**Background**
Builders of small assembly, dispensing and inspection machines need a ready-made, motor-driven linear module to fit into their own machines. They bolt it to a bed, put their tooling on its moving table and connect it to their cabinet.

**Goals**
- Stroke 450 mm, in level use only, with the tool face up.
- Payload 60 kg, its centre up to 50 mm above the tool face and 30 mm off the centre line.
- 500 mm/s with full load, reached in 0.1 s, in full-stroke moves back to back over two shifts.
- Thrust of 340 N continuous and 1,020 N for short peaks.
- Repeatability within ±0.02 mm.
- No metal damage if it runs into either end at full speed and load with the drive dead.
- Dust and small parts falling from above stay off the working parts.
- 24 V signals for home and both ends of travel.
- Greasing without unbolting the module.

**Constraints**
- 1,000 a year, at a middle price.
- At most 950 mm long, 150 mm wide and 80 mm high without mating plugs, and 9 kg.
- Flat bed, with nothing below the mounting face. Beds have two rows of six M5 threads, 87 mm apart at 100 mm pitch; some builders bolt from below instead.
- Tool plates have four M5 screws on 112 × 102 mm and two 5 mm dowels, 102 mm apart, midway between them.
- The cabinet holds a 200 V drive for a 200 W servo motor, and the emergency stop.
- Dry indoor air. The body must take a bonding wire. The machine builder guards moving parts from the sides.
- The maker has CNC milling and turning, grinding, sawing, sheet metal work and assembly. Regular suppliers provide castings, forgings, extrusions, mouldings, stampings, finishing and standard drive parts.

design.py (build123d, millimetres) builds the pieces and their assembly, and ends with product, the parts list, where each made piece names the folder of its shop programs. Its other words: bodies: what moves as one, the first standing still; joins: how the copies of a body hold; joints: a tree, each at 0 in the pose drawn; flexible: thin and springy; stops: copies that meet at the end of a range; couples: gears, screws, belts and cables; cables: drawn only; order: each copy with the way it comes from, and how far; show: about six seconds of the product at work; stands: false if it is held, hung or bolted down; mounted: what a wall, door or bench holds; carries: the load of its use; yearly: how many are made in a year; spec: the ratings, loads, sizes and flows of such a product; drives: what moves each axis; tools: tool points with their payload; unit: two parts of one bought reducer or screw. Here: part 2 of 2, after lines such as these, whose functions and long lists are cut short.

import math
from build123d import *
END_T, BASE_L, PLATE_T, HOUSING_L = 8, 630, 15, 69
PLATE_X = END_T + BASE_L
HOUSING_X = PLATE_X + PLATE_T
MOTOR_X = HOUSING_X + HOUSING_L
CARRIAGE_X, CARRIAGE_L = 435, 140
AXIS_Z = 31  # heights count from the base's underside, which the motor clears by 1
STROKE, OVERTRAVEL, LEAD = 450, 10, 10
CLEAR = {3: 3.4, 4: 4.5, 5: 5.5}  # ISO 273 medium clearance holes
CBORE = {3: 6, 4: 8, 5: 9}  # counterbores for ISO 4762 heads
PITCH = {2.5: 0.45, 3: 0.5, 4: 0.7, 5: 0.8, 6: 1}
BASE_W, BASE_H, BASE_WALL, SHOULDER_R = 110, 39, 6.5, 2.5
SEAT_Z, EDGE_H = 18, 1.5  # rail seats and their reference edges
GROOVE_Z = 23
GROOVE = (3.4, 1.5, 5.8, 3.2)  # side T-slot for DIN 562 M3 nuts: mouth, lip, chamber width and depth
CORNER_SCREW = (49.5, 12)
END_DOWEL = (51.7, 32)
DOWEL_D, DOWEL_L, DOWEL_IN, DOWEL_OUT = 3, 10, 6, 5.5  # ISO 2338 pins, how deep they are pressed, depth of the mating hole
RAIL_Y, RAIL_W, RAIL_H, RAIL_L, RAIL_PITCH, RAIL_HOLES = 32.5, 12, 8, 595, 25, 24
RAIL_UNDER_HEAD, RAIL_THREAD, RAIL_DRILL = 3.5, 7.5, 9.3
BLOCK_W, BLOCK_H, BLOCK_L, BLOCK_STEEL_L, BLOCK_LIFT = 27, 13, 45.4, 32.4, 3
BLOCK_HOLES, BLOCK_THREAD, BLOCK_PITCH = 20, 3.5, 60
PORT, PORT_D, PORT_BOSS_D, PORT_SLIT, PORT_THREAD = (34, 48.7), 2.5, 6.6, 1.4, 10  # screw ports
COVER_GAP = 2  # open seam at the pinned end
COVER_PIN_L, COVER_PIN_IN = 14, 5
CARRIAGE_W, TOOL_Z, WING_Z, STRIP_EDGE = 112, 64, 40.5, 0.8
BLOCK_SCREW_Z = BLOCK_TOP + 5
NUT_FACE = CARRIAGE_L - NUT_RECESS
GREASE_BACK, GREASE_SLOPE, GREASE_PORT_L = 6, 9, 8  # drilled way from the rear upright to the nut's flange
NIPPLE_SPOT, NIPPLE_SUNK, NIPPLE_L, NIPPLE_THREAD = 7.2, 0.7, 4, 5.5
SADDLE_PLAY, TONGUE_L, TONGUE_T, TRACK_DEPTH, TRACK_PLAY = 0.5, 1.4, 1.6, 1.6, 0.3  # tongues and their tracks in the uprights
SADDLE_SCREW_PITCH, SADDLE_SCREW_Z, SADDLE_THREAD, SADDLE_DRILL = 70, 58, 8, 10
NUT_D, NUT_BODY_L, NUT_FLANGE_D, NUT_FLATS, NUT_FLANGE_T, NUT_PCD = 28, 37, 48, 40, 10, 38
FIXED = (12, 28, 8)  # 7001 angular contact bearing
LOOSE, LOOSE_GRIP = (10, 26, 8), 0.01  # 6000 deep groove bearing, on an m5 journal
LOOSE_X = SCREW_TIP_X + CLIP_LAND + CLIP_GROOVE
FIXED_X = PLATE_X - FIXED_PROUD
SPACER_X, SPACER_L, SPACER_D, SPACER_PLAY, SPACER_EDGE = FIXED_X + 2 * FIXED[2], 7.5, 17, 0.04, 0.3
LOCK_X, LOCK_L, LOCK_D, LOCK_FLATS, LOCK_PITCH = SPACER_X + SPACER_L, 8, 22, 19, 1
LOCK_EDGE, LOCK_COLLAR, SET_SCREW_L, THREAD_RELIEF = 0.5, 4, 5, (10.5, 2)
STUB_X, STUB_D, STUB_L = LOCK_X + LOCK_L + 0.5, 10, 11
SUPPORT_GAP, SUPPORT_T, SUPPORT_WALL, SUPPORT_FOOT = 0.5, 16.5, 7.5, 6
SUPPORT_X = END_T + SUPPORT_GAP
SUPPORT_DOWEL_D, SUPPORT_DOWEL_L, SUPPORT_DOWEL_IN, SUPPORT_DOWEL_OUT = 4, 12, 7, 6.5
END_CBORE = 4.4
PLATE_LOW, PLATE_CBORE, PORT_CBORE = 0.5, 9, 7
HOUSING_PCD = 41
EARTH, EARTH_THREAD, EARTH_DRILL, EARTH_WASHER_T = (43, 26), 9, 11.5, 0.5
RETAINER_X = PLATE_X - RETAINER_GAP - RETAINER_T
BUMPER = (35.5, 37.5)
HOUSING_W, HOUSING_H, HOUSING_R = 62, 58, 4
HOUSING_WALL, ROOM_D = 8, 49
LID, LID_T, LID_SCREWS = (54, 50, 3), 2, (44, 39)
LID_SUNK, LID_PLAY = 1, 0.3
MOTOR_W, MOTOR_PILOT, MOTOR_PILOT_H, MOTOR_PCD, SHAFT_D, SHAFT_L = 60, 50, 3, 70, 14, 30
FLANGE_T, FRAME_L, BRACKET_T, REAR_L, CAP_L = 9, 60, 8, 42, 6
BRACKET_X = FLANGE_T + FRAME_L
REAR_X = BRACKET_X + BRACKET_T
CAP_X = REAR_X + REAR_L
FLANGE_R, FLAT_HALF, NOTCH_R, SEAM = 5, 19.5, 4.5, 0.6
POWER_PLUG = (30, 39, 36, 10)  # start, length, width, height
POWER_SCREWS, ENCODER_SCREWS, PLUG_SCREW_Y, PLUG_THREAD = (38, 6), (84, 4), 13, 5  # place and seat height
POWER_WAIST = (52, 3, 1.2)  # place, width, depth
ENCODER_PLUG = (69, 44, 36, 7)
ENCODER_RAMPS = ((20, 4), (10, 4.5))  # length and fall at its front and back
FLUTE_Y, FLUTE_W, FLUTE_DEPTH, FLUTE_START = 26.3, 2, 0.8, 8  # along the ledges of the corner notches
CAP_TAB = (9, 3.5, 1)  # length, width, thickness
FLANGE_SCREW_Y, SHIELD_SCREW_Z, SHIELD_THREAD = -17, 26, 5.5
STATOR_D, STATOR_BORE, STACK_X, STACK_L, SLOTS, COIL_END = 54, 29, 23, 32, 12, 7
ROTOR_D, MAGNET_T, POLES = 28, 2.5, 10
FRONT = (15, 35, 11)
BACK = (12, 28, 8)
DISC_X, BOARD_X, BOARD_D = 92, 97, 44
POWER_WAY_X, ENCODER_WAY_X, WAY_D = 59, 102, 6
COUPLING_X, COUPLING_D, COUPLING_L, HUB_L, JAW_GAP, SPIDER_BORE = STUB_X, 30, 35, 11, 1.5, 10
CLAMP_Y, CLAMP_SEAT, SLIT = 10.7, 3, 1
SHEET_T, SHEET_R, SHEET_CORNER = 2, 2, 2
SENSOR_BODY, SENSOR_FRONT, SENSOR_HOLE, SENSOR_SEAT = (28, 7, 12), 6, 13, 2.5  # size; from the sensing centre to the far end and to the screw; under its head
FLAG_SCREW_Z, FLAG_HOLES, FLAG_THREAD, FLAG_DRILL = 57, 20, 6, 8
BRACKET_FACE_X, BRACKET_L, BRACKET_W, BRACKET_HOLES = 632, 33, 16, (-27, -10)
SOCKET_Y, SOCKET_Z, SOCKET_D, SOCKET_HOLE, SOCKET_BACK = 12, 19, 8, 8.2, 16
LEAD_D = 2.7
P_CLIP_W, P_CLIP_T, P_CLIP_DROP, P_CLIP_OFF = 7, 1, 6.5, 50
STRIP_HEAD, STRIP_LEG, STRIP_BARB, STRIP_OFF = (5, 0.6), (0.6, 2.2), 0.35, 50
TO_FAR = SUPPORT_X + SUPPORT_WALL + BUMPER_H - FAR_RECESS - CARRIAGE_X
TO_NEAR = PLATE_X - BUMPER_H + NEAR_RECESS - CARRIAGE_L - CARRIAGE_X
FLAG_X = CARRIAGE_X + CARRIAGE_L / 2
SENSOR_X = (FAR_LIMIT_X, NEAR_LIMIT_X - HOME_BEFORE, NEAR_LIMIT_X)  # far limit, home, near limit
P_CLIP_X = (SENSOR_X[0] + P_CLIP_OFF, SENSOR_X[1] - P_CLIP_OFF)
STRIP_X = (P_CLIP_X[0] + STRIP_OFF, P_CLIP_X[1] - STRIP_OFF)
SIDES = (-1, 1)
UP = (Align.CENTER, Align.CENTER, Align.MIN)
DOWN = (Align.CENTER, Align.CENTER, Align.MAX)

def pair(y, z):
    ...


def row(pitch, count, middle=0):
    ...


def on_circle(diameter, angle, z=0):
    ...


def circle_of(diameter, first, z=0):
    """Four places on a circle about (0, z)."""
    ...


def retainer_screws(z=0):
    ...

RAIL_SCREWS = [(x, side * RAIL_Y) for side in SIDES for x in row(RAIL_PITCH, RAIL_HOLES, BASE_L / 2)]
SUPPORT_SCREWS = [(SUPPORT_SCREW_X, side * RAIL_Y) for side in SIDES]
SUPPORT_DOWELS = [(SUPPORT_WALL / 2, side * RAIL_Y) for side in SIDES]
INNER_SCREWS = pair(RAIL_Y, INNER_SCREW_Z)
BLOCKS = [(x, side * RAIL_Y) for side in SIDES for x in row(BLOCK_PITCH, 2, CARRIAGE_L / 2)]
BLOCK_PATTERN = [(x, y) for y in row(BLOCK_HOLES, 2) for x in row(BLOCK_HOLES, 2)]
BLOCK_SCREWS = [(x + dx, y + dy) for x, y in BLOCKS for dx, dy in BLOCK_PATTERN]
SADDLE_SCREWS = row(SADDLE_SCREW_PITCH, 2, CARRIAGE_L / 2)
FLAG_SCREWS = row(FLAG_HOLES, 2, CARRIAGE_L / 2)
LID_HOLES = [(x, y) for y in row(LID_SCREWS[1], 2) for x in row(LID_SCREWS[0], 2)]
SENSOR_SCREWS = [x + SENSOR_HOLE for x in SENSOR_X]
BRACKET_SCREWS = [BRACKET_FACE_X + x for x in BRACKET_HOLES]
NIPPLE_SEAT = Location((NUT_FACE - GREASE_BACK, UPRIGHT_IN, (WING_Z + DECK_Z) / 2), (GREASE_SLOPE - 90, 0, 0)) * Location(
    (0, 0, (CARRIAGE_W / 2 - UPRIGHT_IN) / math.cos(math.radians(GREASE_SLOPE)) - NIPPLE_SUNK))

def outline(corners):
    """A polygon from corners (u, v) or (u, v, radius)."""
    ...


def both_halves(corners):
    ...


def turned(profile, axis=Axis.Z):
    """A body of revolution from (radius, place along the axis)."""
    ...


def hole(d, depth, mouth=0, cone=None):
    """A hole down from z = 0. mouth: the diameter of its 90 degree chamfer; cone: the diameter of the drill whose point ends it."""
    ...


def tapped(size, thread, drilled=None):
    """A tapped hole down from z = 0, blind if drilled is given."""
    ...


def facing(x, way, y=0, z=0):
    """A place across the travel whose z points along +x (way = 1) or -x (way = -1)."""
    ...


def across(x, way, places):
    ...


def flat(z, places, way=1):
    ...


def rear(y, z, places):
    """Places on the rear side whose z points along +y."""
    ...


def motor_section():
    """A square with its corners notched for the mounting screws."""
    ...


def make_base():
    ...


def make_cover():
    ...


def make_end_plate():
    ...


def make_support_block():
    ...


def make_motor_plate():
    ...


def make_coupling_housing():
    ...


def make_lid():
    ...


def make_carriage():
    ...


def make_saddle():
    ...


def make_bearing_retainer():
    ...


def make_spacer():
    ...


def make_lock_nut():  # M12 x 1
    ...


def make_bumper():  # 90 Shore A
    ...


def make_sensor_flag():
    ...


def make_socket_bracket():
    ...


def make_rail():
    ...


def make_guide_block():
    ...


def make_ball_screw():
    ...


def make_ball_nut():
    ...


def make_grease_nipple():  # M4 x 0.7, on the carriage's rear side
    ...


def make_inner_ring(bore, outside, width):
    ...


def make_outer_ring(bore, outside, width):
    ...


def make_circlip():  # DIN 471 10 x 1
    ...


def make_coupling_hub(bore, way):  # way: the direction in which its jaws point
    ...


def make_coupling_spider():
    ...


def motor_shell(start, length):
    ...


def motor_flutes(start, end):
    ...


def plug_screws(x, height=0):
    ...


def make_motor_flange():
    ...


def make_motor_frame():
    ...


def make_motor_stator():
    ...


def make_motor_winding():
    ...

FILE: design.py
def make_motor_rotor():
    front, end, core = FLANGE_T - FRONT[2], STACK_X + STACK_L, ROTOR_D / 2 - MAGNET_T
    with BuildPart() as rotor:
        add(turned([(0, -SHAFT_L), (SHAFT_D / 2 - 0.5, -SHAFT_L), (SHAFT_D / 2, 0.5 - SHAFT_L), (SHAFT_D / 2, front - 2), (FRONT[0] / 2, front - 2),
                    (FRONT[0] / 2, FLANGE_T), (9, FLANGE_T), (9, STACK_X), (ROTOR_D / 2, STACK_X), (ROTOR_D / 2, end), (8, end), (8, BRACKET_X - 1),
                    (BACK[0] / 2, BRACKET_X - 1), (BACK[0] / 2, REAR_X), (4, REAR_X), (4, DISC_X + 2), (0, DISC_X + 2)], Axis.X))
        with BuildSketch(Plane.YZ.offset(STACK_X)):  # gaps between the magnets
            with PolarLocations(core, POLES):
                Rectangle(2 * MAGNET_T, 1, align=(Align.MIN, Align.CENTER))
        extrude(amount=STACK_L, mode=Mode.SUBTRACT)
    return rotor.part


SHIELD_SCREWS = [Location((BRACKET_X + BRACKET_T / 2, side * FLAT_HALF, z), (-90 * side, 0, 0)) for side in SIDES for z in row(2 * SHIELD_SCREW_Z, 2)]


def make_motor_end_shield():
    with BuildPart() as bracket:
        add(motor_shell(BRACKET_X, BRACKET_T))
        add(turned([(0, BRACKET_X - 1), (STATOR_D / 2, BRACKET_X - 1), (STATOR_D / 2, BRACKET_X), (0, BRACKET_X)], Axis.X))
        with Locations(facing(BRACKET_X - 1, -1)):
            add(hole(BACK[1], BACK[2]), mode=Mode.SUBTRACT)
            add(hole(BACK[1] - 4, BRACKET_T + 1), mode=Mode.SUBTRACT)
        with Locations(*across(REAR_X, 1, circle_of(BOARD_D - 5, 45))):  # posts for the encoder board
            Cylinder(2, BOARD_X - REAR_X, align=UP)
        with Locations(*SHIELD_SCREWS):
            add(tapped(2.5, SHIELD_THREAD), mode=Mode.SUBTRACT)
    return bracket.part


def make_encoder_housing():
    with BuildPart() as housing:
        add(motor_shell(REAR_X, REAR_L))
        add(motor_flutes(REAR_X, CAP_X - CAP_TAB[0]), mode=Mode.SUBTRACT)
        with Locations(facing(CAP_X, 1)):
            add(hole(STATOR_D, REAR_L), mode=Mode.SUBTRACT)
        with Locations((ENCODER_WAY_X, 0, MOTOR_W / 2)):
            add(hole(WAY_D, 6), mode=Mode.SUBTRACT)
        with Locations(*plug_screws(ENCODER_SCREWS[0])):
            add(tapped(3, PLUG_THREAD), mode=Mode.SUBTRACT)
    return housing.part


def make_encoder_disc():
    with BuildPart() as disc:
        add(turned([(4, DISC_X - 6), (7, DISC_X - 6), (7, DISC_X), (16, DISC_X), (16, DISC_X + 1), (4, DISC_X + 1)], Axis.X))
    return disc.part


def make_encoder_board():
    with BuildPart() as board:
        with Locations(facing(BOARD_X, 1)):
            Cylinder(BOARD_D / 2, 1.6, align=UP)
        with Locations((BOARD_X - 1.5, 0, -12)):  # read head
            Box(3, 8, 6)
        with Locations((BOARD_X + 2.2, 0, -6)):  # processor
            Box(1.2, 10, 10)
        with Locations((BOARD_X + 3.1, 0, 10)):  # lead socket
            Box(3, 12, 6)
    return board.part


def make_encoder_cap():
    length, width, thickness = CAP_TAB
    with BuildPart() as cap:
        extrude(Plane.YZ.offset(CAP_X) * motor_section(), CAP_L, dir=(1, 0, 0))
        chamfer(cap.faces().sort_by(Axis.X)[-1].edges(), 1)
        with BuildSketch(Plane.YZ.offset(CAP_X - length)):  # tabs in the corner notches
            with PolarLocations(0, 4):
                with Locations(*pair(FLUTE_Y, FLAT_HALF + (thickness - SEAM) / 2)):
                    Rectangle(width, thickness + SEAM)
        extrude(amount=length + CAP_L / 2)
        add(motor_shell(REAR_X, REAR_L), mode=Mode.SUBTRACT)
        with Locations(facing(CAP_X, -1)):
            add(hole(STATOR_D, CAP_L - 2.5), mode=Mode.SUBTRACT)
    return cap.part


def connector(start, length, width, height, way_x, screws, pins):
    """A housing on top of the motor, with a keyed socket toward the rear side."""
    top = MOTOR_W / 2
    with BuildPart() as plug:
        with Locations((start + length / 2, 0, top)):
            Box(length, width, height, align=UP)
        fillet(plug.edges().filter_by(Axis.X).group_by(Axis.Z)[-1], height * 0.45)
        with Locations((way_x, 0, top)):
            Cylinder(WAY_D / 2, height - 2, align=UP, mode=Mode.SUBTRACT)
        with Locations(*plug_screws(screws[0], height)):
            CounterBoreHole(CLEAR[3] / 2, CBORE[3] / 2, height - screws[1], height)
        with Locations(*rear(width / 2, top + height * 0.36, [way_x - 4])):
            Box(16, height * 0.42, 9, align=DOWN, mode=Mode.SUBTRACT)
            with Locations((-8.5, 0, 0)):
                Box(2, height * 0.2, 9, align=DOWN, mode=Mode.SUBTRACT)
            with Locations(*[(x, 0, -9) for x in row(14 / pins, pins)]):
                Cylinder(height / 16, 6, align=UP)
    return plug.part


def make_power_connector():
    place, width, depth = POWER_WAIST
    with BuildPart() as plug:
        add(connector(*POWER_PLUG, POWER_WAY_X, POWER_SCREWS, 4))
        with Locations((place, 0, MOTOR_W / 2 + POWER_PLUG[3] - depth)):
            Box(width, POWER_PLUG[2], depth, align=UP, mode=Mode.SUBTRACT)
    return plug.part


def make_encoder_connector():
    start, end, top = ENCODER_PLUG[0], ENCODER_PLUG[0] + ENCODER_PLUG[1], MOTOR_W / 2 + ENCODER_PLUG[3]
    with BuildPart() as plug:
        add(connector(*ENCODER_PLUG, ENCODER_WAY_X, ENCODER_SCREWS, 6))
        for x, way, (length, fall) in zip((start, end), (1, -1), ENCODER_RAMPS):
            extrude(Plane.XZ * outline([(x, top - fall), (x + way * length, top), (x, top)]), MOTOR_W / 2, both=True, mode=Mode.SUBTRACT)
    return plug.part


# ---- Bought pieces: sensors and fasteners
def make_sensor():  # its outer face senses the flag
    length, depth, height = SENSOR_BODY
    with BuildPart() as sensor:
        with Locations((-SENSOR_FRONT, 0, 0)):
            Box(length, depth, height, align=(Align.MIN, Align.MIN, Align.CENTER))
        with Locations(*rear(depth, 0, [SENSOR_HOLE])):
            CounterBoreHole(CLEAR[3] / 2, CBORE[3] / 2, depth - SENSOR_SEAT, depth)
    return sensor.part


def make_sensor_socket():  # M8 B-coded plug face to IEC 61076-2-104
    back = -SHEET_T - SOCKET_BACK
    with BuildPart() as socket:
        add(turned([(0, back), (5.5, back), (5.5, -SHEET_T), (SOCKET_D / 2, -SHEET_T), (SOCKET_D / 2, 11), (2.9, 11), (2.9, 4), (0, 4)]))
        with Locations((0, 0, 4)):
            with PolarLocations(1.7, 5, 30, 250):
                Cylinder(0.4, 5.5, align=UP)
    return socket.part


def make_socket_nut():
    with BuildPart() as nut:
        with BuildSketch():
            RegularPolygon(5, 6, major_radius=False)
            Circle(SOCKET_D / 2, mode=Mode.SUBTRACT)
        extrude(amount=2.5)
    return nut.part


def make_lead_clip():
    with BuildPart() as clip:
        with BuildSketch(Plane.YZ):
            with Locations((P_CLIP_T, (P_CLIP_W / 2 - P_CLIP_DROP) / 2)):
                Rectangle(2 * P_CLIP_T, P_CLIP_W / 2 + P_CLIP_DROP)
            with Locations((P_CLIP_T + LEAD_D / 2, -P_CLIP_DROP)):
                Circle(P_CLIP_T + LEAD_D / 2)
                Circle(LEAD_D / 2, mode=Mode.SUBTRACT)
        extrude(amount=P_CLIP_W / 2, both=True)
        with Locations(*rear(2 * P_CLIP_T, 0, [0])):
            add(hole(CLEAR[3], 2 * P_CLIP_T), mode=Mode.SUBTRACT)
    return clip.part


def make_groove_strip():  # shuts the far limit's lead in the rear groove
    half, lip, (width, height), (thickness, leg) = GROOVE[0] / 2, GROOVE[1], STRIP_HEAD, STRIP_LEG
    section = outline(both_halves([(half - thickness, 0), (half - thickness, -leg), (half - 0.1, -leg), (half + STRIP_BARB, -lip), (half, -lip), (half, 0),
                                   (width / 2, 0), (width / 2 - height, height)]))
    with BuildPart() as strip:
        extrude(Plane.ZY * section, STRIP_X[1] - STRIP_X[0], dir=(1, 0, 0))
    return strip.part


def make_slot_nut():  # DIN 562 M3
    with BuildPart() as nut:
        Box(5.5, 5.5, 1.8, align=DOWN)
        Hole(1.5)
    return nut.part


def make_screw(kind, size, length):
    """A socket screw: "cap" ISO 4762, "button" ISO 7380, "flat" ISO 10642 or "set" ISO 4026."""
    r, tip = size / 2, 0.12 * size
    cap = {2.5: 2.25, 3: 2.75, 4: 3.5, 5: 4.25}[size]
    head, key, deep = {
        "cap": ([(r, 0), (cap, 0), (cap, 0.9 * size), (0.9 * cap, size), (0, size)], {3: 2.5, 4: 3, 5: 4}, 0.55),
        "button": ([(r, 0), (0.95 * size, 0), (0.95 * size, 0.08 * size), (0.75 * size, 0.4 * size, size), (0.42 * size, 0.55 * size), (0, 0.55 * size)], {2.5: 1.5, 3: 2, 5: 3}, 0.35),
        "flat": ([(r, -0.62 * size), (1.12 * size, 0), (0, 0)], {3: 2}, 0.44),
        "set": ([(r, 0), (0, 0)], {4: 2}, 0.39)}[kind]
    with BuildPart() as screw:
        add(turned([(0, -length), (r - tip, -length), (r, tip - length), *head]))
        with BuildSketch(Plane.XY.offset(head[-1][1])):
            RegularPolygon(key[size] / 2, 6, major_radius=False)
        extrude(amount=-deep * size, mode=Mode.SUBTRACT)
    return screw.part


def make_dowel(d, length):  # ISO 2338
    with BuildPart() as dowel:
        Cylinder(d / 2, length, align=UP)
        chamfer(dowel.edges().filter_by(GeomType.CIRCLE), d / 10)
    return dowel.part


def make_earth_washer():  # DIN 6798 A M4, whose teeth cut the anodising
    with BuildPart() as washer:
        with BuildSketch():
            Circle(4)
            Circle(2.15, mode=Mode.SUBTRACT)
            with PolarLocations(4, 11):
                Rectangle(2, 0.4, mode=Mode.SUBTRACT)
        extrude(amount=EARTH_WASHER_T)
    return washer.part


NUT_X = CARRIAGE_X + NUT_FACE
LID_Z = AXIS_Z + HOUSING_H / 2 - LID_SUNK
MOTOR_TOP = AXIS_Z + MOTOR_W / 2
LID_X = HOUSING_X + HOUSING_L / 2
CLAMP_X = (COUPLING_X + HUB_L / 2, COUPLING_X + COUPLING_L - HUB_L / 2)

if __name__ == "__main__":
    on_base, on_carriage, on_motor = Location((END_T, 0, 0)), Location((CARRIAGE_X, 0, 0)), Location((MOTOR_X, 0, AXIS_Z))
    on_support = Location((SUPPORT_X, 0, 0))
    on_retainer = Location(Plane.YZ.offset(RETAINER_X).shift_origin((RETAINER_X, 0, AXIS_Z)))
    rail, block, bumper, sensor, slot_nut = make_rail(), make_guide_block(), make_bumper(), make_sensor(), make_slot_nut()
    fixed_inner, fixed_outer = make_inner_ring(*FIXED), make_outer_ring(*FIXED)
    m3x8, m3x10, m3x16 = (make_screw("cap", 3, length) for length in (8, 10, 16))
    m4x8, m4x10, m4x16 = (make_screw("cap", 4, length) for length in (8, 10, 16))
    m5x16, flange_screw, shield_screw = make_screw("cap", 5, 16), make_screw("button", 5, 20), make_screw("button", 2.5, 4)
    flat12, flat16, button5, button6 = make_screw("flat", 3, 12), make_screw("flat", 3, 16), make_screw("button", 3, 5), make_screw("button", 3, 6)
    dowel, support_dowel, cover_pin = make_dowel(DOWEL_D, DOWEL_L), make_dowel(SUPPORT_DOWEL_D, SUPPORT_DOWEL_L), make_dowel(PORT_D, COVER_PIN_L)
    lead_clip = make_lead_clip()
    assembly = Compound(children=[
        on_base * make_base(),  # Base-1
        Location((END_T + COVER_GAP, 0, 0)) * make_cover(),  # Cover-1
        Location((0, 0, 0)) * make_end_plate(),  # End plate-1
        on_support * make_support_block(),  # Support block-1
        Location((PLATE_X, 0, 0)) * make_motor_plate(),  # Motor plate-1
        Location((HOUSING_X, 0, AXIS_Z)) * make_coupling_housing(),  # Coupling housing-1
        Location((LID_X, 0, LID_Z)) * make_lid(),  # Lid-1
        on_carriage * make_carriage(),  # Carriage-1
        on_carriage * Location((0, SADDLE_PLAY / 2, 0)) * make_saddle(),  # Saddle-1
        on_retainer * make_bearing_retainer(),  # Bearing retainer-1
        facing(SPACER_X, 1, 0, AXIS_Z) * make_spacer(),  # Spacer-1
        facing(LOCK_X, 1, 0, AXIS_Z) * make_lock_nut(),  # Lock nut-1
        *[place * bumper for place in across(SUPPORT_X + SUPPORT_WALL, 1, pair(*BUMPER)) + across(PLATE_X, -1, pair(*BUMPER))],  # Bumper
        Location((FLAG_X, CARRIAGE_W / 2, 0)) * make_sensor_flag(),  # Sensor flag-1
        Location((BRACKET_FACE_X, BASE_W / 2, SOCKET_Z)) * make_socket_bracket(),  # Socket bracket-1
        *[on_base * Location((BASE_L / 2, side * RAIL_Y, SEAT_Z)) * rail for side in SIDES],  # Rail
        *[on_carriage * place * block for place in flat(SEAT_Z, BLOCKS)],  # Guide block
        Location((0, 0, AXIS_Z)) * make_ball_screw(),  # Ball screw-1
        Location((NUT_X, 0, AXIS_Z)) * make_ball_nut(),  # Ball nut-1
        on_carriage * NIPPLE_SEAT * make_grease_nipple(),  # Grease nipple-1
        *[facing(FIXED_X + i * FIXED[2], 1, 0, AXIS_Z) * fixed_inner for i in range(2)],  # Fixed bearing inner ring
        *[facing(FIXED_X + i * FIXED[2], 1, 0, AXIS_Z) * fixed_outer for i in range(2)],  # Fixed bearing outer ring
        facing(LOOSE_X, 1, 0, AXIS_Z) * make_inner_ring(*LOOSE),  # Support bearing inner ring-1
        facing(LOOSE_X, 1, 0, AXIS_Z) * make_outer_ring(*LOOSE),  # Support bearing outer ring-1
        facing(LOOSE_X, -1, 0, AXIS_Z) * make_circlip(),  # Circlip-1
        Location((COUPLING_X, 0, AXIS_Z)) * make_coupling_hub(STUB_D, 1),  # Coupling screw hub-1
        Location((COUPLING_X + COUPLING_L / 2, 0, AXIS_Z)) * make_coupling_spider(),  # Coupling spider-1
        Location((COUPLING_X + COUPLING_L, 0, AXIS_Z)) * make_coupling_hub(SHAFT_D, -1),  # Coupling motor hub-1
        on_motor * make_motor_flange(),  # Motor flange-1
        on_motor * make_motor_frame(),  # Motor frame-1
        on_motor * make_motor_stator(),  # Motor stator-1
        on_motor * make_motor_winding(),  # Motor winding-1
        on_motor * make_motor_rotor(),  # Motor rotor-1
        on_motor * facing(FLANGE_T, -1) * make_inner_ring(*FRONT),  # Motor front bearing inner ring-1
        on_motor * facing(FLANGE_T, -1) * make_outer_ring(*FRONT),  # Motor front bearing outer ring-1
        on_motor * facing(BRACKET_X - 1, 1) * make_inner_ring(*BACK),  # Motor rear bearing inner ring-1
        on_motor * facing(BRACKET_X - 1, 1) * make_outer_ring(*BACK),  # Motor rear bearing outer ring-1
        on_motor * make_motor_end_shield(),  # Motor end shield-1
        on_motor * make_encoder_housing(),  # Encoder housing-1
        on_motor * make_encoder_disc(),  # Encoder disc-1
        on_motor * make_encoder_board(),  # Encoder board-1
        on_motor * make_encoder_cap(),  # Encoder cap-1
        on_motor * make_power_connector(),  # Power connector-1
        on_motor * make_encoder_connector(),  # Encoder connector-1
        *[Location((x, BASE_W / 2, GROOVE_Z)) * sensor for x in SENSOR_X],  # Inductive sensor
        facing(BRACKET_FACE_X, 1, BASE_W / 2 + SOCKET_Y, SOCKET_Z) * make_sensor_socket(),  # Sensor socket-1
        facing(BRACKET_FACE_X, 1, BASE_W / 2 + SOCKET_Y, SOCKET_Z) * make_socket_nut(),  # Socket nut-1
        *[place * slot_nut for place in rear(BASE_W / 2 - GROOVE[1], GROOVE_Z, [*SENSOR_SCREWS, *BRACKET_SCREWS, *P_CLIP_X])],  # Slot nut
        *[Location((x, BASE_W / 2, GROOVE_Z)) * lead_clip for x in P_CLIP_X],  # Lead clip
        *[place * button6 for place in rear(BASE_W / 2 + 2 * P_CLIP_T, GROOVE_Z, P_CLIP_X)],  # Clip screw
        Location((STRIP_X[0], BASE_W / 2, GROOVE_Z)) * make_groove_strip(),  # Groove strip-1
        *[place * button6 for place in rear(BASE_W / 2 + SENSOR_SEAT, GROOVE_Z, SENSOR_SCREWS)],  # Sensor screw
        *[place * button6 for place in rear(BASE_W / 2 + SHEET_T, GROOVE_Z, BRACKET_SCREWS)],  # Bracket screw
        *[on_carriage * place * button6 for place in rear(CARRIAGE_W / 2 + SHEET_T, FLAG_SCREW_Z, FLAG_SCREWS)],  # Flag screw
        *[on_base * place * m3x10 for place in flat(SEAT_Z + RAIL_UNDER_HEAD, RAIL_SCREWS)],  # Rail screw
        *[on_carriage * place * m3x8 for place in flat(BLOCK_SCREW_Z, BLOCK_SCREWS)],  # Block screw
        *[on_carriage * place * flat16 for place in rear(CARRIAGE_W / 2, SADDLE_SCREW_Z, SADDLE_SCREWS)],  # Saddle screw
        *[place * flange_screw for place in across(NUT_X + NUT_FLANGE_T, 1, circle_of(NUT_PCD, 45, AXIS_Z))],  # Flange screw
        *[place * flat12 for place in across(RETAINER_X, -1, retainer_screws(AXIS_Z))],  # Retainer screw
        *[on_support * place * m5x16 for place in flat(SEAT_Z + SUPPORT_FOOT, SUPPORT_SCREWS)],  # Support screw
        *[on_support * place * support_dowel for place in flat(SEAT_Z - SUPPORT_DOWEL_IN, SUPPORT_DOWELS)],  # Support dowel
        Location((LOCK_X + LOCK_L / 2, 0, AXIS_Z + LOCK_D / 2)) * make_screw("set", 4, SET_SCREW_L),  # Set screw-1
        *[place * dowel for place in across(END_T + DOWEL_IN, -1, pair(*END_DOWEL)) + across(PLATE_X - DOWEL_IN, 1, pair(*END_DOWEL))],  # End dowel
        *[place * cover_pin for place in across(END_T - COVER_PIN_IN, 1, pair(*PORT))],  # Cover pin
        *[place * m3x16 for place in across(HOUSING_X - PORT_CBORE, 1, pair(*PORT))],  # Cover screw
        *[place * m4x16 for place in across(END_CBORE, -1, pair(*CORNER_SCREW))],  # End plate screw
        *[place * m4x16 for place in across(HOUSING_X - PLATE_CBORE, 1, pair(*CORNER_SCREW))],  # Motor plate screw
        *[place * m5x16 for place in across(HOUSING_X - PLATE_CBORE, 1, INNER_SCREWS)],  # Motor plate inner screw
        *[place * m4x16 for place in across(HOUSING_X + HOUSING_WALL, 1, circle_of(HOUSING_PCD, 0, AXIS_Z))],  # Housing screw
        *[Location((x, -CLAMP_Y, AXIS_Z + CLAMP_SEAT)) * m4x10 for x in CLAMP_X],  # Clamp screw
        *[place * m5x16 for place in across(MOTOR_X + FLANGE_T, 1, circle_of(MOTOR_PCD, 45, AXIS_Z))],  # Motor screw
        *[Location((LID_X, 0, 0)) * place * button6 for place in flat(LID_Z + LID_T, LID_HOLES)],  # Lid screw
        on_motor * Location((FLANGE_T / 2, FLANGE_SCREW_Y, MOTOR_W / 2)) * button5,  # Motor earth screw-1
        *[on_motor * place * m3x10 for place in plug_screws(*POWER_SCREWS)],  # Power connector screw
        *[on_motor * place * m3x8 for place in plug_screws(*ENCODER_SCREWS)],  # Encoder connector screw
        *[on_motor * place * shield_screw for place in SHIELD_SCREWS],  # End shield screw
        facing(HOUSING_X, 1, *EARTH) * make_earth_washer(),  # Earth washer-1
        facing(HOUSING_X + EARTH_WASHER_T, 1, *EARTH) * m4x8,  # Earth screw-1
    ])


# ---- Product
def copies(name, count, first=1):
    return [f"{name}-{i}" for i in range(first, first + count)]


def made(name, material, finish):
    return {name: {"folder": name.lower().replace(" ", "_"), "material": material, "finish": finish}}


def thread(male, d, pitch, start, end):
    return {"male": male, "d": d, "pitch": pitch, "from": list(start), "to": list(end)}


def put(names, way, travel):
    return {"put": [names] if isinstance(names, str) else names, "from": way, "travel": travel}


FAR, NEAR, TOP, BELOW, REAR, FRONT_SIDE = [-1, 0, 0], [1, 0, 0], [0, 0, 1], [0, 0, -1], [0, 1, 0], [0, -1, 0]
SILVER, GREY = "#d4d5d7 anodised aluminium", "#bfc0c2 anodised aluminium"
SERVO = "AC servo motor 200 W 200 V, 0.637 Nm at 3000 rpm, 60 flange, with 17-bit absolute encoder"
BALL_SCREW = "rolled ball screw 1610 C7, 16 mm, lead 10 mm, with flanged nut (axial grease port) and machined ends"
COUPLING = "clamping jaw coupling 30 x 35, bores 10 and 14, 7.4 Nm"
BEARING_7001 = "angular contact ball bearing 7001A 12x28x8, sealed and greased, matched for back-to-back mounting"
SOCKET = "M8 5-pole male panel socket 30 V 3 A, with the three sensor leads soldered and potted into its back"
MOTOR_PARTS = {  # finish, material, grams
    "Motor flange": ("#9fa0a2 paint", "aluminium", 75), "Motor frame": ("#9fa0a2 paint", "aluminium", 140),
    "Motor stator": ("dark steel", "electrical steel M270-35A", 260), "Motor winding": ("copper", "copper", 150), "Motor rotor": ("steel", "steel", 255),
    "Motor front bearing inner ring": ("steel", "steel", 15), "Motor front bearing outer ring": ("steel", "steel", 30),
    "Motor rear bearing inner ring": ("steel", "steel", 7), "Motor rear bearing outer ring": ("steel", "steel", 15),
    "Motor end shield": ("#b4b5b7 paint", "aluminium", 60), "Encoder housing": ("#a3a4a6 paint", "aluminium", 95),
    "Encoder disc": ("steel", "aluminium", 4), "Encoder board": ("green plastic", "FR4", 6), "Encoder cap": ("black plastic", "PBT-GF30", 18)}
MOTOR_THREADS = {"Motor flange": [thread(False, 3, PITCH[3], (FLANGE_T / 2, FLANGE_SCREW_Y, MOTOR_W / 2), (FLANGE_T / 2, FLANGE_SCREW_Y, MOTOR_W / 2 - 7))],
                 **{name: [thread(False, 3, PITCH[3], p.position, p.position - Vector(0, 0, PLUG_THREAD)) for p in plug_screws(x)]
                    for name, x in (("Motor frame", POWER_SCREWS[0]), ("Encoder housing", ENCODER_SCREWS[0]))},
                 "Motor end shield": [thread(False, 2.5, PITCH[2.5], p.position, (p * Location((0, 0, -SHIELD_THREAD))).position) for p in SHIELD_SCREWS]}
MOTOR = [f"{name}-1" for name in MOTOR_PARTS]
HUBS = ["Coupling screw hub-1", "Coupling spider-1", "Coupling motor hub-1"]
SCREWS = {"Sensor screw": "ISO7380 M3x6", "Bracket screw": "ISO7380 M3x6", "Flag screw": "ISO7380 M3x6", "Clip screw": "ISO7380 M3x6", "Rail screw": "ISO4762 M3x10",
          "Block screw": "ISO4762 M3x8", "Saddle screw": "ISO10642 M3x16", "Flange screw": "ISO7380 M5x20", "Retainer screw": "ISO10642 M3x12",
          "Cover screw": "ISO4762 M3x16", "End plate screw": "ISO4762 M4x16", "Support screw": "ISO4762 M5x16",
          "Motor plate screw": "ISO4762 M4x16", "Motor plate inner screw": "ISO4762 M5x16",
          "Housing screw": "ISO4762 M4x16", "Clamp screw": "ISO4762 M4x10", "Motor screw": "ISO4762 M5x16", "Lid screw": "ISO7380 M3x6",
          "Power connector screw": "ISO4762 M3x10", "Encoder connector screw": "ISO4762 M3x8",
          "Motor earth screw": "ISO7380 M3x5", "End shield screw": "ISO7380 M2.5x4", "Earth screw": "ISO4762 M4x8",
          "Support dowel": "ISO2338 4x12", "End dowel": "ISO2338 3x10", "Cover pin": "ISO2338 2.5x14"}


def sensor_lead(sensor, way, dy, dz):
    """From a sensor, along its way, into the back of the socket."""
    start = [SENSOR_X[sensor] + SENSOR_BODY[0] - SENSOR_FRONT, BASE_W / 2 + SENSOR_BODY[1] / 2, GROOVE_Z]
    end = [BRACKET_FACE_X - SHEET_T - SOCKET_BACK, BASE_W / 2 + SOCKET_Y + dy, SOCKET_Z + dz]
    return {"d": LEAD_D, "finish": "black rubber", "through": [["frame", point, NEAR] for point in (start, *way, end)]}


IN_GROOVE = BASE_W / 2 - GROOVE[1] - GROOVE[3] / 2
ON_WALL = BASE_W / 2 + P_CLIP_T + LEAD_D / 2
IN_CLIPS = [[[x + side * P_CLIP_W / 2, ON_WALL, GROOVE_Z - P_CLIP_DROP] for side in SIDES] for x in P_CLIP_X]
UNDER = GROOVE_Z - SENSOR_BODY[2] / 2 - 8

product = {
    "name": "Ball screw linear module with servo motor, single axis robot",
    "yearly": 1000,
    "pieces": {
        **made("Base", "aluminium 6063-T6", SILVER), **made("Cover", "aluminium 6063-T6", SILVER),
        **made("End plate", "aluminium 6061-T6", SILVER), **made("Support block", "aluminium 6061-T6", SILVER), **made("Motor plate", "aluminium 6061-T6", SILVER),
        **made("Coupling housing", "aluminium 6061-T6", SILVER), **made("Lid", "acrylic", "#77797c clear"),
        **made("Carriage", "aluminium 6063-T6", GREY), **made("Saddle", "aluminium 6063-T6", GREY),
        **made("Bearing retainer", "steel C45", "blackened steel"), **made("Spacer", "steel C45", "blackened steel"),
        **made("Lock nut", "steel C45", "blackened steel"), **made("Bumper", "TPU", "black rubber"),
        **made("Sensor flag", "stainless steel 304", "stainless steel"), **made("Socket bracket", "stainless steel 304", "stainless steel"),
        "Rail": {"bought": "MGN12 profile rail 12 x 8 x 595", "material": "hardened steel", "finish": "steel", "grams": 385},
        "Guide block": {"bought": "MGN12H guide block for a 12 mm profile rail, with grease holes in its end caps", "material": "hardened steel", "finish": "steel", "grams": 54,
                        "threads": [thread(False, 3, PITCH[3], (x, y, BLOCK_H), (x, y, BLOCK_H - BLOCK_THREAD)) for x, y in BLOCK_PATTERN]},
        "Ball screw": {"bought": BALL_SCREW, "material": "hardened steel", "finish": "steel", "grams": 950,
                       "threads": [thread(True, FIXED[0], LOCK_PITCH, (STUB_X, 0, 0), (LOCK_X, 0, 0))]},
        "Ball nut": {"bought": BALL_SCREW, "material": "hardened steel", "finish": "steel", "grams": 210},
        "Grease nipple": {"bought": "straight grease nipple M4x0.7, 6 across flats", "material": "brass", "finish": "nickel", "grams": 1.3,
                          "threads": [thread(True, 4, PITCH[4], (0, 0, 0), (0, 0, -NIPPLE_L))]},
        "Fixed bearing inner ring": {"bought": BEARING_7001, "material": "bearing steel", "finish": "steel", "grams": 7},
        "Fixed bearing outer ring": {"bought": BEARING_7001, "material": "bearing steel", "finish": "steel", "grams": 14},
        "Support bearing inner ring": {"bought": "BEARING 6000"}, "Support bearing outer ring": {"bought": "BEARING 6000"},
        "Circlip": {"bought": "circlip DIN 471 10x1", "material": "spring steel", "finish": "blackened steel", "grams": 0.4, "flexible": True},
        **{name: {"bought": COUPLING, "material": "aluminium", "finish": "aluminium", "grams": 20,
                  "threads": [thread(False, 4, PITCH[4], (way * HUB_L / 2, -CLAMP_Y, -SLIT / 2), (way * HUB_L / 2, -CLAMP_Y, -9))]}
           for name, way in (("Coupling screw hub", 1), ("Coupling motor hub", -1))},
        "Coupling spider": {"bought": COUPLING, "material": "TPU", "finish": "red plastic", "grams": 4},
        **{name: {"bought": SERVO, "finish": finish, "material": material, "grams": grams, "threads": MOTOR_THREADS.get(name, [])} for name, (finish, material, grams) in MOTOR_PARTS.items()},
        "Power connector": {"bought": "power inlet socket, 4-pole keyed, 250 V 6 A, supply from the drive", "material": "PBT-GF30 V0", "finish": "black plastic", "grams": 18},
        "Encoder connector": {"bought": "signal socket, 6-pole keyed, 5 V supply and serial pair from the drive", "material": "PBT-GF30 V0", "finish": "black plastic", "grams": 12},
        "Inductive sensor": {"bought": "flat sealed inductive sensor 12-24 V DC 15 mA, 4 mm on steel, switching in 1 ms, with lead", "material": "PBT-GF30", "finish": "black plastic", "grams": 4},
        "Sensor socket": {"bought": SOCKET, "material": "PA6", "finish": "black plastic", "grams": 8, "threads": [thread(True, SOCKET_D, 1, (0, 0, 11), (0, 0, -SHEET_T))]},
        "Socket nut": {"bought": "panel nut M8x1, 10 across flats", "material": "brass", "finish": "nickel", "grams": 1, "threads": [thread(False, SOCKET_D, 1, (0, 0, 0), (0, 0, 2.5))]},
        "Slot nut": {"bought": "square nut DIN 562 M3", "material": "steel", "finish": "zinc steel", "grams": 0.3, "threads": [thread(False, 3, PITCH[3], (0, 0, 0), (0, 0, -1.8))]},
        "Lead clip": {"bought": "nylon P-clip for a 2.7 mm lead, M3", "material": "PA6", "finish": "black plastic", "grams": 0.2},
        "Groove strip": {"bought": "snap-in slot cover strip for a 3.4 mm slot, cut to length", "material": "rubber EPDM", "finish": "black rubber", "grams": 2.3},
        "Set screw": {"bought": "socket set screw M4x5 with a brass tip", "material": "steel", "finish": "blackened steel", "grams": 0.3,
                      "threads": [thread(True, 4, PITCH[4], (0, 0, 0), (0, 0, -SET_SCREW_L))]},
        "Earth washer": {"bought": "serrated lock washer DIN 6798 A M4", "material": "spring steel", "finish": "zinc steel", "grams": 0.1},
        **{name: {"bought": size} for name, size in SCREWS.items()},
        **{name: {"bought": SCREWS[name], "finish": "zinc steel"} for name in ("End plate screw", "Lid screw", "Earth screw")},
    },
    "bodies": {
        "frame": ["Base-1"],
        "carriage": ["Carriage-1", "Saddle-1", "Ball nut-1", "Grease nipple-1", "Sensor flag-1", *copies("Guide block", 4), *copies("Block screw", 16),
                     *copies("Saddle screw", 2), *copies("Flange screw", 4), *copies("Flag screw", 2)],
        "screw": ["Ball screw-1", *copies("Fixed bearing inner ring", 2), "Support bearing inner ring-1", "Circlip-1", "Spacer-1", "Lock nut-1", "Set screw-1",
                  *HUBS, *copies("Clamp screw", 2), "Motor rotor-1", "Motor front bearing inner ring-1", "Motor rear bearing inner ring-1", "Encoder disc-1"],
    },
    "joins": [
        *[[dowel, "Base-1", "press"] for dowel in copies("End dowel", 4) + copies("Support dowel", 2)],
        *[[pin, "End plate-1", "press"] for pin in copies("Cover pin", 2)],
        *[[bumper, "Support block-1", "press"] for bumper in copies("Bumper", 2)],
        *[[bumper, "Motor plate-1", "press"] for bumper in copies("Bumper", 2, 3)],
        ["Groove strip-1", "Base-1", "snap"],
        ["Support bearing inner ring-1", "Ball screw-1", "press"], ["Circlip-1", "Ball screw-1", "snap"],
        ["Coupling screw hub-1", "Ball screw-1", "clamp"], ["Coupling motor hub-1", "Motor rotor-1", "clamp"],
    ],

    "joints": [
        # The controller keeps to the stroke, and a limit sensor makes it brake; the range is given from bumper to bumper
        {"name": "travel", "type": "slide", "on": "frame", "moves": "carriage", "at": [FLAG_X, 0, AXIS_Z], "axis": NEAR, "range": [TO_FAR, TO_NEAR]},
        {"name": "screw", "type": "hinge", "on": "frame", "moves": "screw", "at": [FIXED_X + FIXED[2], 0, AXIS_Z], "axis": NEAR},
    ],
    "stops": [{"joint": "travel", "at": TO_FAR, "between": ["Carriage-1", "Bumper-1"]}, {"joint": "travel", "at": TO_NEAR, "between": ["Carriage-1", "Bumper-3"]}],
    # The motor turns the screw, and the screw drives the carriage; the pair is listed from the carriage's side
    "couples": [{"follows": "screw", "drive": "travel", "ratio": -360 / LEAD, "between": ["Ball screw-1", "Ball nut-1"], "unit": True}],
    # 0.637 Nm rated and 1.91 Nm peak through a 10 mm lead at 85%; 3000 rpm
    "drives": [{"joint": "travel", "by": ["Motor stator-1", "Motor rotor-1"], "rated": 340, "peak": 1020, "speed": 500, "brake": False}],
    "tools": [{"on": "Carriage-1", "at": [FLAG_X, 0, TOOL_Z], "payload_kg": 60}],
    # Supply, from the user's cabinet: a servo drive (200 to 240 V AC in through a 6 A breaker; its torque-off inputs take the emergency stop) and a 24 V unit
    #   motor: 200 V three-phase, 1.6 A rated, 4.9 A peak; U, V, W and earth at Power connector-1, inner lead to Motor winding-1
    #   encoder: 5 V, 0.1 A and a serial pair at Encoder connector-1, inner lead to Encoder board-1
    #   earth: the machine's bonding wire goes under Earth screw-1; the fixed pieces' joint faces are masked when they are anodised
    #   brake: none, so this version is for level use
    "cables": [
        {"d": 4, "finish": "black rubber", "through": [["frame", [MOTOR_X + POWER_WAY_X, 0, MOTOR_TOP + POWER_PLUG[3] - 2], BELOW],
                                                       ["frame", [MOTOR_X + POWER_WAY_X, 0, AXIS_Z + STATOR_D / 2 - 2.5], BELOW]]},
        {"d": 2, "finish": "black rubber", "through": [["frame", [MOTOR_X + ENCODER_WAY_X, 0, MOTOR_TOP + ENCODER_PLUG[3] - 2], BELOW],
                                                       ["frame", [MOTOR_X + ENCODER_WAY_X, 0, MOTOR_TOP - 4], BELOW],
                                                       ["frame", [MOTOR_X + BOARD_X + 3.1, 0, AXIS_Z + 13], BELOW]]},
        sensor_lead(0, [*IN_CLIPS[0], [STRIP_X[0] - STRIP_OFF / 2, ON_WALL, GROOVE_Z], [STRIP_X[0] - 5, IN_GROOVE, GROOVE_Z],
                        [STRIP_X[1] + 5, IN_GROOVE, GROOVE_Z], [STRIP_X[1] + STRIP_OFF / 2, ON_WALL, GROOVE_Z], *IN_CLIPS[1],
                        [SENSOR_X[1] - 6, BASE_W / 2 + 4, UNDER], [SENSOR_X[2] + 12, BASE_W / 2 + 4, UNDER]], -2.2, -1.3),
        sensor_lead(1, [[SENSOR_X[2] - 5, BASE_W / 2 + 8, UNDER], [SENSOR_X[2] + 12, BASE_W / 2 + 8, UNDER]], 2.2, -1.3),
        sensor_lead(2, [], 0, 2.5),
    ],
    # Rail, block, support, flange, retainer, motor plate, housing, flag and set screws go in with medium thread lock; the retainer's take 0.8 Nm.
    "order": [
        {"put": ["Base-1"]},
        put(copies("End dowel", 2), FAR, 15), put(copies("End dowel", 2, 3), NEAR, 15), put(copies("Support dowel", 2), TOP, 30),
        put(copies("Rail", 2), TOP, 30), put(copies("Rail screw", 48), TOP, 35),
        put("Support block-1", TOP, 35), put(copies("Support screw", 2), TOP, 45), put(copies("Bumper", 2), NEAR, 15),
        # The blocks are on their rails when they are tightened: first the front pair, against the carriage's shoulder, then the rear pair
        put(copies("Guide block", 4), NEAR, 200), put("Carriage-1", TOP, 40), put(copies("Block screw", 8), TOP, 40), put(copies("Block screw", 8, 9), TOP, 40),
        put(["Ball screw-1", "Ball nut-1"], NEAR, 640),
        {"group": "fixed end", "steps": [
            {"put": ["Motor plate-1"]},
            put(["Fixed bearing inner ring-2", "Fixed bearing outer ring-2"], FAR, 25), put(["Fixed bearing inner ring-1", "Fixed bearing outer ring-1"], FAR, 20),
            put("Bearing retainer-1", FAR, 15), put(copies("Retainer screw", 4), FAR, 25), put(copies("Bumper", 2, 3), FAR, 15)]},
        put("@fixed end", NEAR, 70), put(copies("Motor plate screw", 2) + copies("Motor plate inner screw", 2), NEAR, 30),
        put("Spacer-1", NEAR, 40), put("Lock nut-1", NEAR, 30), put("Set screw-1", TOP, 15),
        put(["Support bearing inner ring-1", "Support bearing outer ring-1"], FAR, 25), put("Circlip-1", FAR, 15),
        # Both bearings now hold the screw, and the nut with it, in line; a straight key tightens the flange screws through the motor plate
        {"put": copies("Flange screw", 4), "path": [[22, 0, 0], [0, 0, 55]]},
        put("Grease nipple-1", [0, *on_circle(2, GREASE_SLOPE)], 15),
        put("Cover-1", TOP, 30), put(copies("Cover screw", 2), NEAR, 30),
        put("Saddle-1", FAR, 150), put(copies("Saddle screw", 2), REAR, 25),
        put(copies("Slot nut", 7), FAR, 630),
        # Sensors, leads and socket are one harness, which is changed from outside; its parts are listed one by one
        put(copies("Inductive sensor", 3), REAR, 30), put(copies("Sensor screw", 3), REAR, 20),
        put("Socket bracket-1", REAR, 20), put(copies("Bracket screw", 2), REAR, 20), put("Sensor socket-1", FAR, 15), put("Socket nut-1", NEAR, 15),
        put(copies("Lead clip", 2), REAR, 15), put(copies("Clip screw", 2), REAR, 15), put("Groove strip-1", REAR, 10),
        put("Sensor flag-1", REAR, 20), put(copies("Flag screw", 2), REAR, 15),
        {"group": "far end", "steps": [{"put": ["End plate-1"]}, put(copies("Cover pin", 2), NEAR, 15)]},
        put("@far end", FAR, 25), put(copies("End plate screw", 2), FAR, 25),
        put("Earth washer-1", NEAR, 10), put("Earth screw-1", NEAR, 15),
        put("Coupling housing-1", NEAR, 45), put(copies("Housing screw", 4), NEAR, 80),
        put(HUBS, NEAR, 55),
        # The motor is bought with its connectors and small screws on; they are listed as steps
        {"group": "motor", "steps": [
            {"put": MOTOR}, put("Power connector-1", TOP, 15), put(copies("Power connector screw", 2), TOP, 15),
            put("Encoder connector-1", TOP, 15), put(copies("Encoder connector screw", 2), TOP, 15),
            put("Motor earth screw-1", TOP, 10), put(copies("End shield screw", 2), FRONT_SIDE, 10), put(copies("End shield screw", 2, 3), REAR, 10)]},
        put("@motor", NEAR, 40),
        {"put": ["Motor screw-1", "Motor screw-4"], "path": [[18, 0, 0], [0, 15, 0]]}, {"put": ["Motor screw-2", "Motor screw-3"], "path": [[18, 0, 0], [0, -15, 0]]},
        # The clamp screws come in their hubs, and are only tightened through the window
        put(copies("Clamp screw", 2), TOP, 40), put("Lid-1", TOP, 10), put(copies("Lid screw", 4), TOP, 15),
    ],
    "show": [{"move": {"travel": TO_FAR + OVERTRAVEL}, "seconds": 1.6}, {"move": {"travel": -265}, "seconds": 0.9}, {"move": {"travel": -115}, "seconds": 0.9},
             {"move": {"travel": TO_FAR + OVERTRAVEL + STROKE}, "seconds": 0.9}, {"move": {"travel": -200}, "seconds": 1}, {"move": {"travel": 0}, "seconds": 0.9}],
    "carries": [{"on": ["Carriage-1"], "newtons": 600}],
    # Bolted to a flat bed, by M6 from below or by M5 from above with the cover off. The machine's builder guards the slots and the carriage's ends.
    # Saddle, end plate and cover have two screws each; without them the cover lifts straight out, and bearings, stops and guides stay as they are.
    # Grease: the nut at the carriage's nipple, the rails through the side slots, and the blocks at their outer end caps, which stand open under the cover.
    "stands": False, "mounted": ["Base-1"],
    "spec": {"size": [847, None, None], "grams": 7800, "volts": 200, "watts": 200, "rpm": 3000,
             "loads": [{"joint": "travel", "newtons": 1020}, {"joint": "screw", "newton_metres": 1.91}]},
}
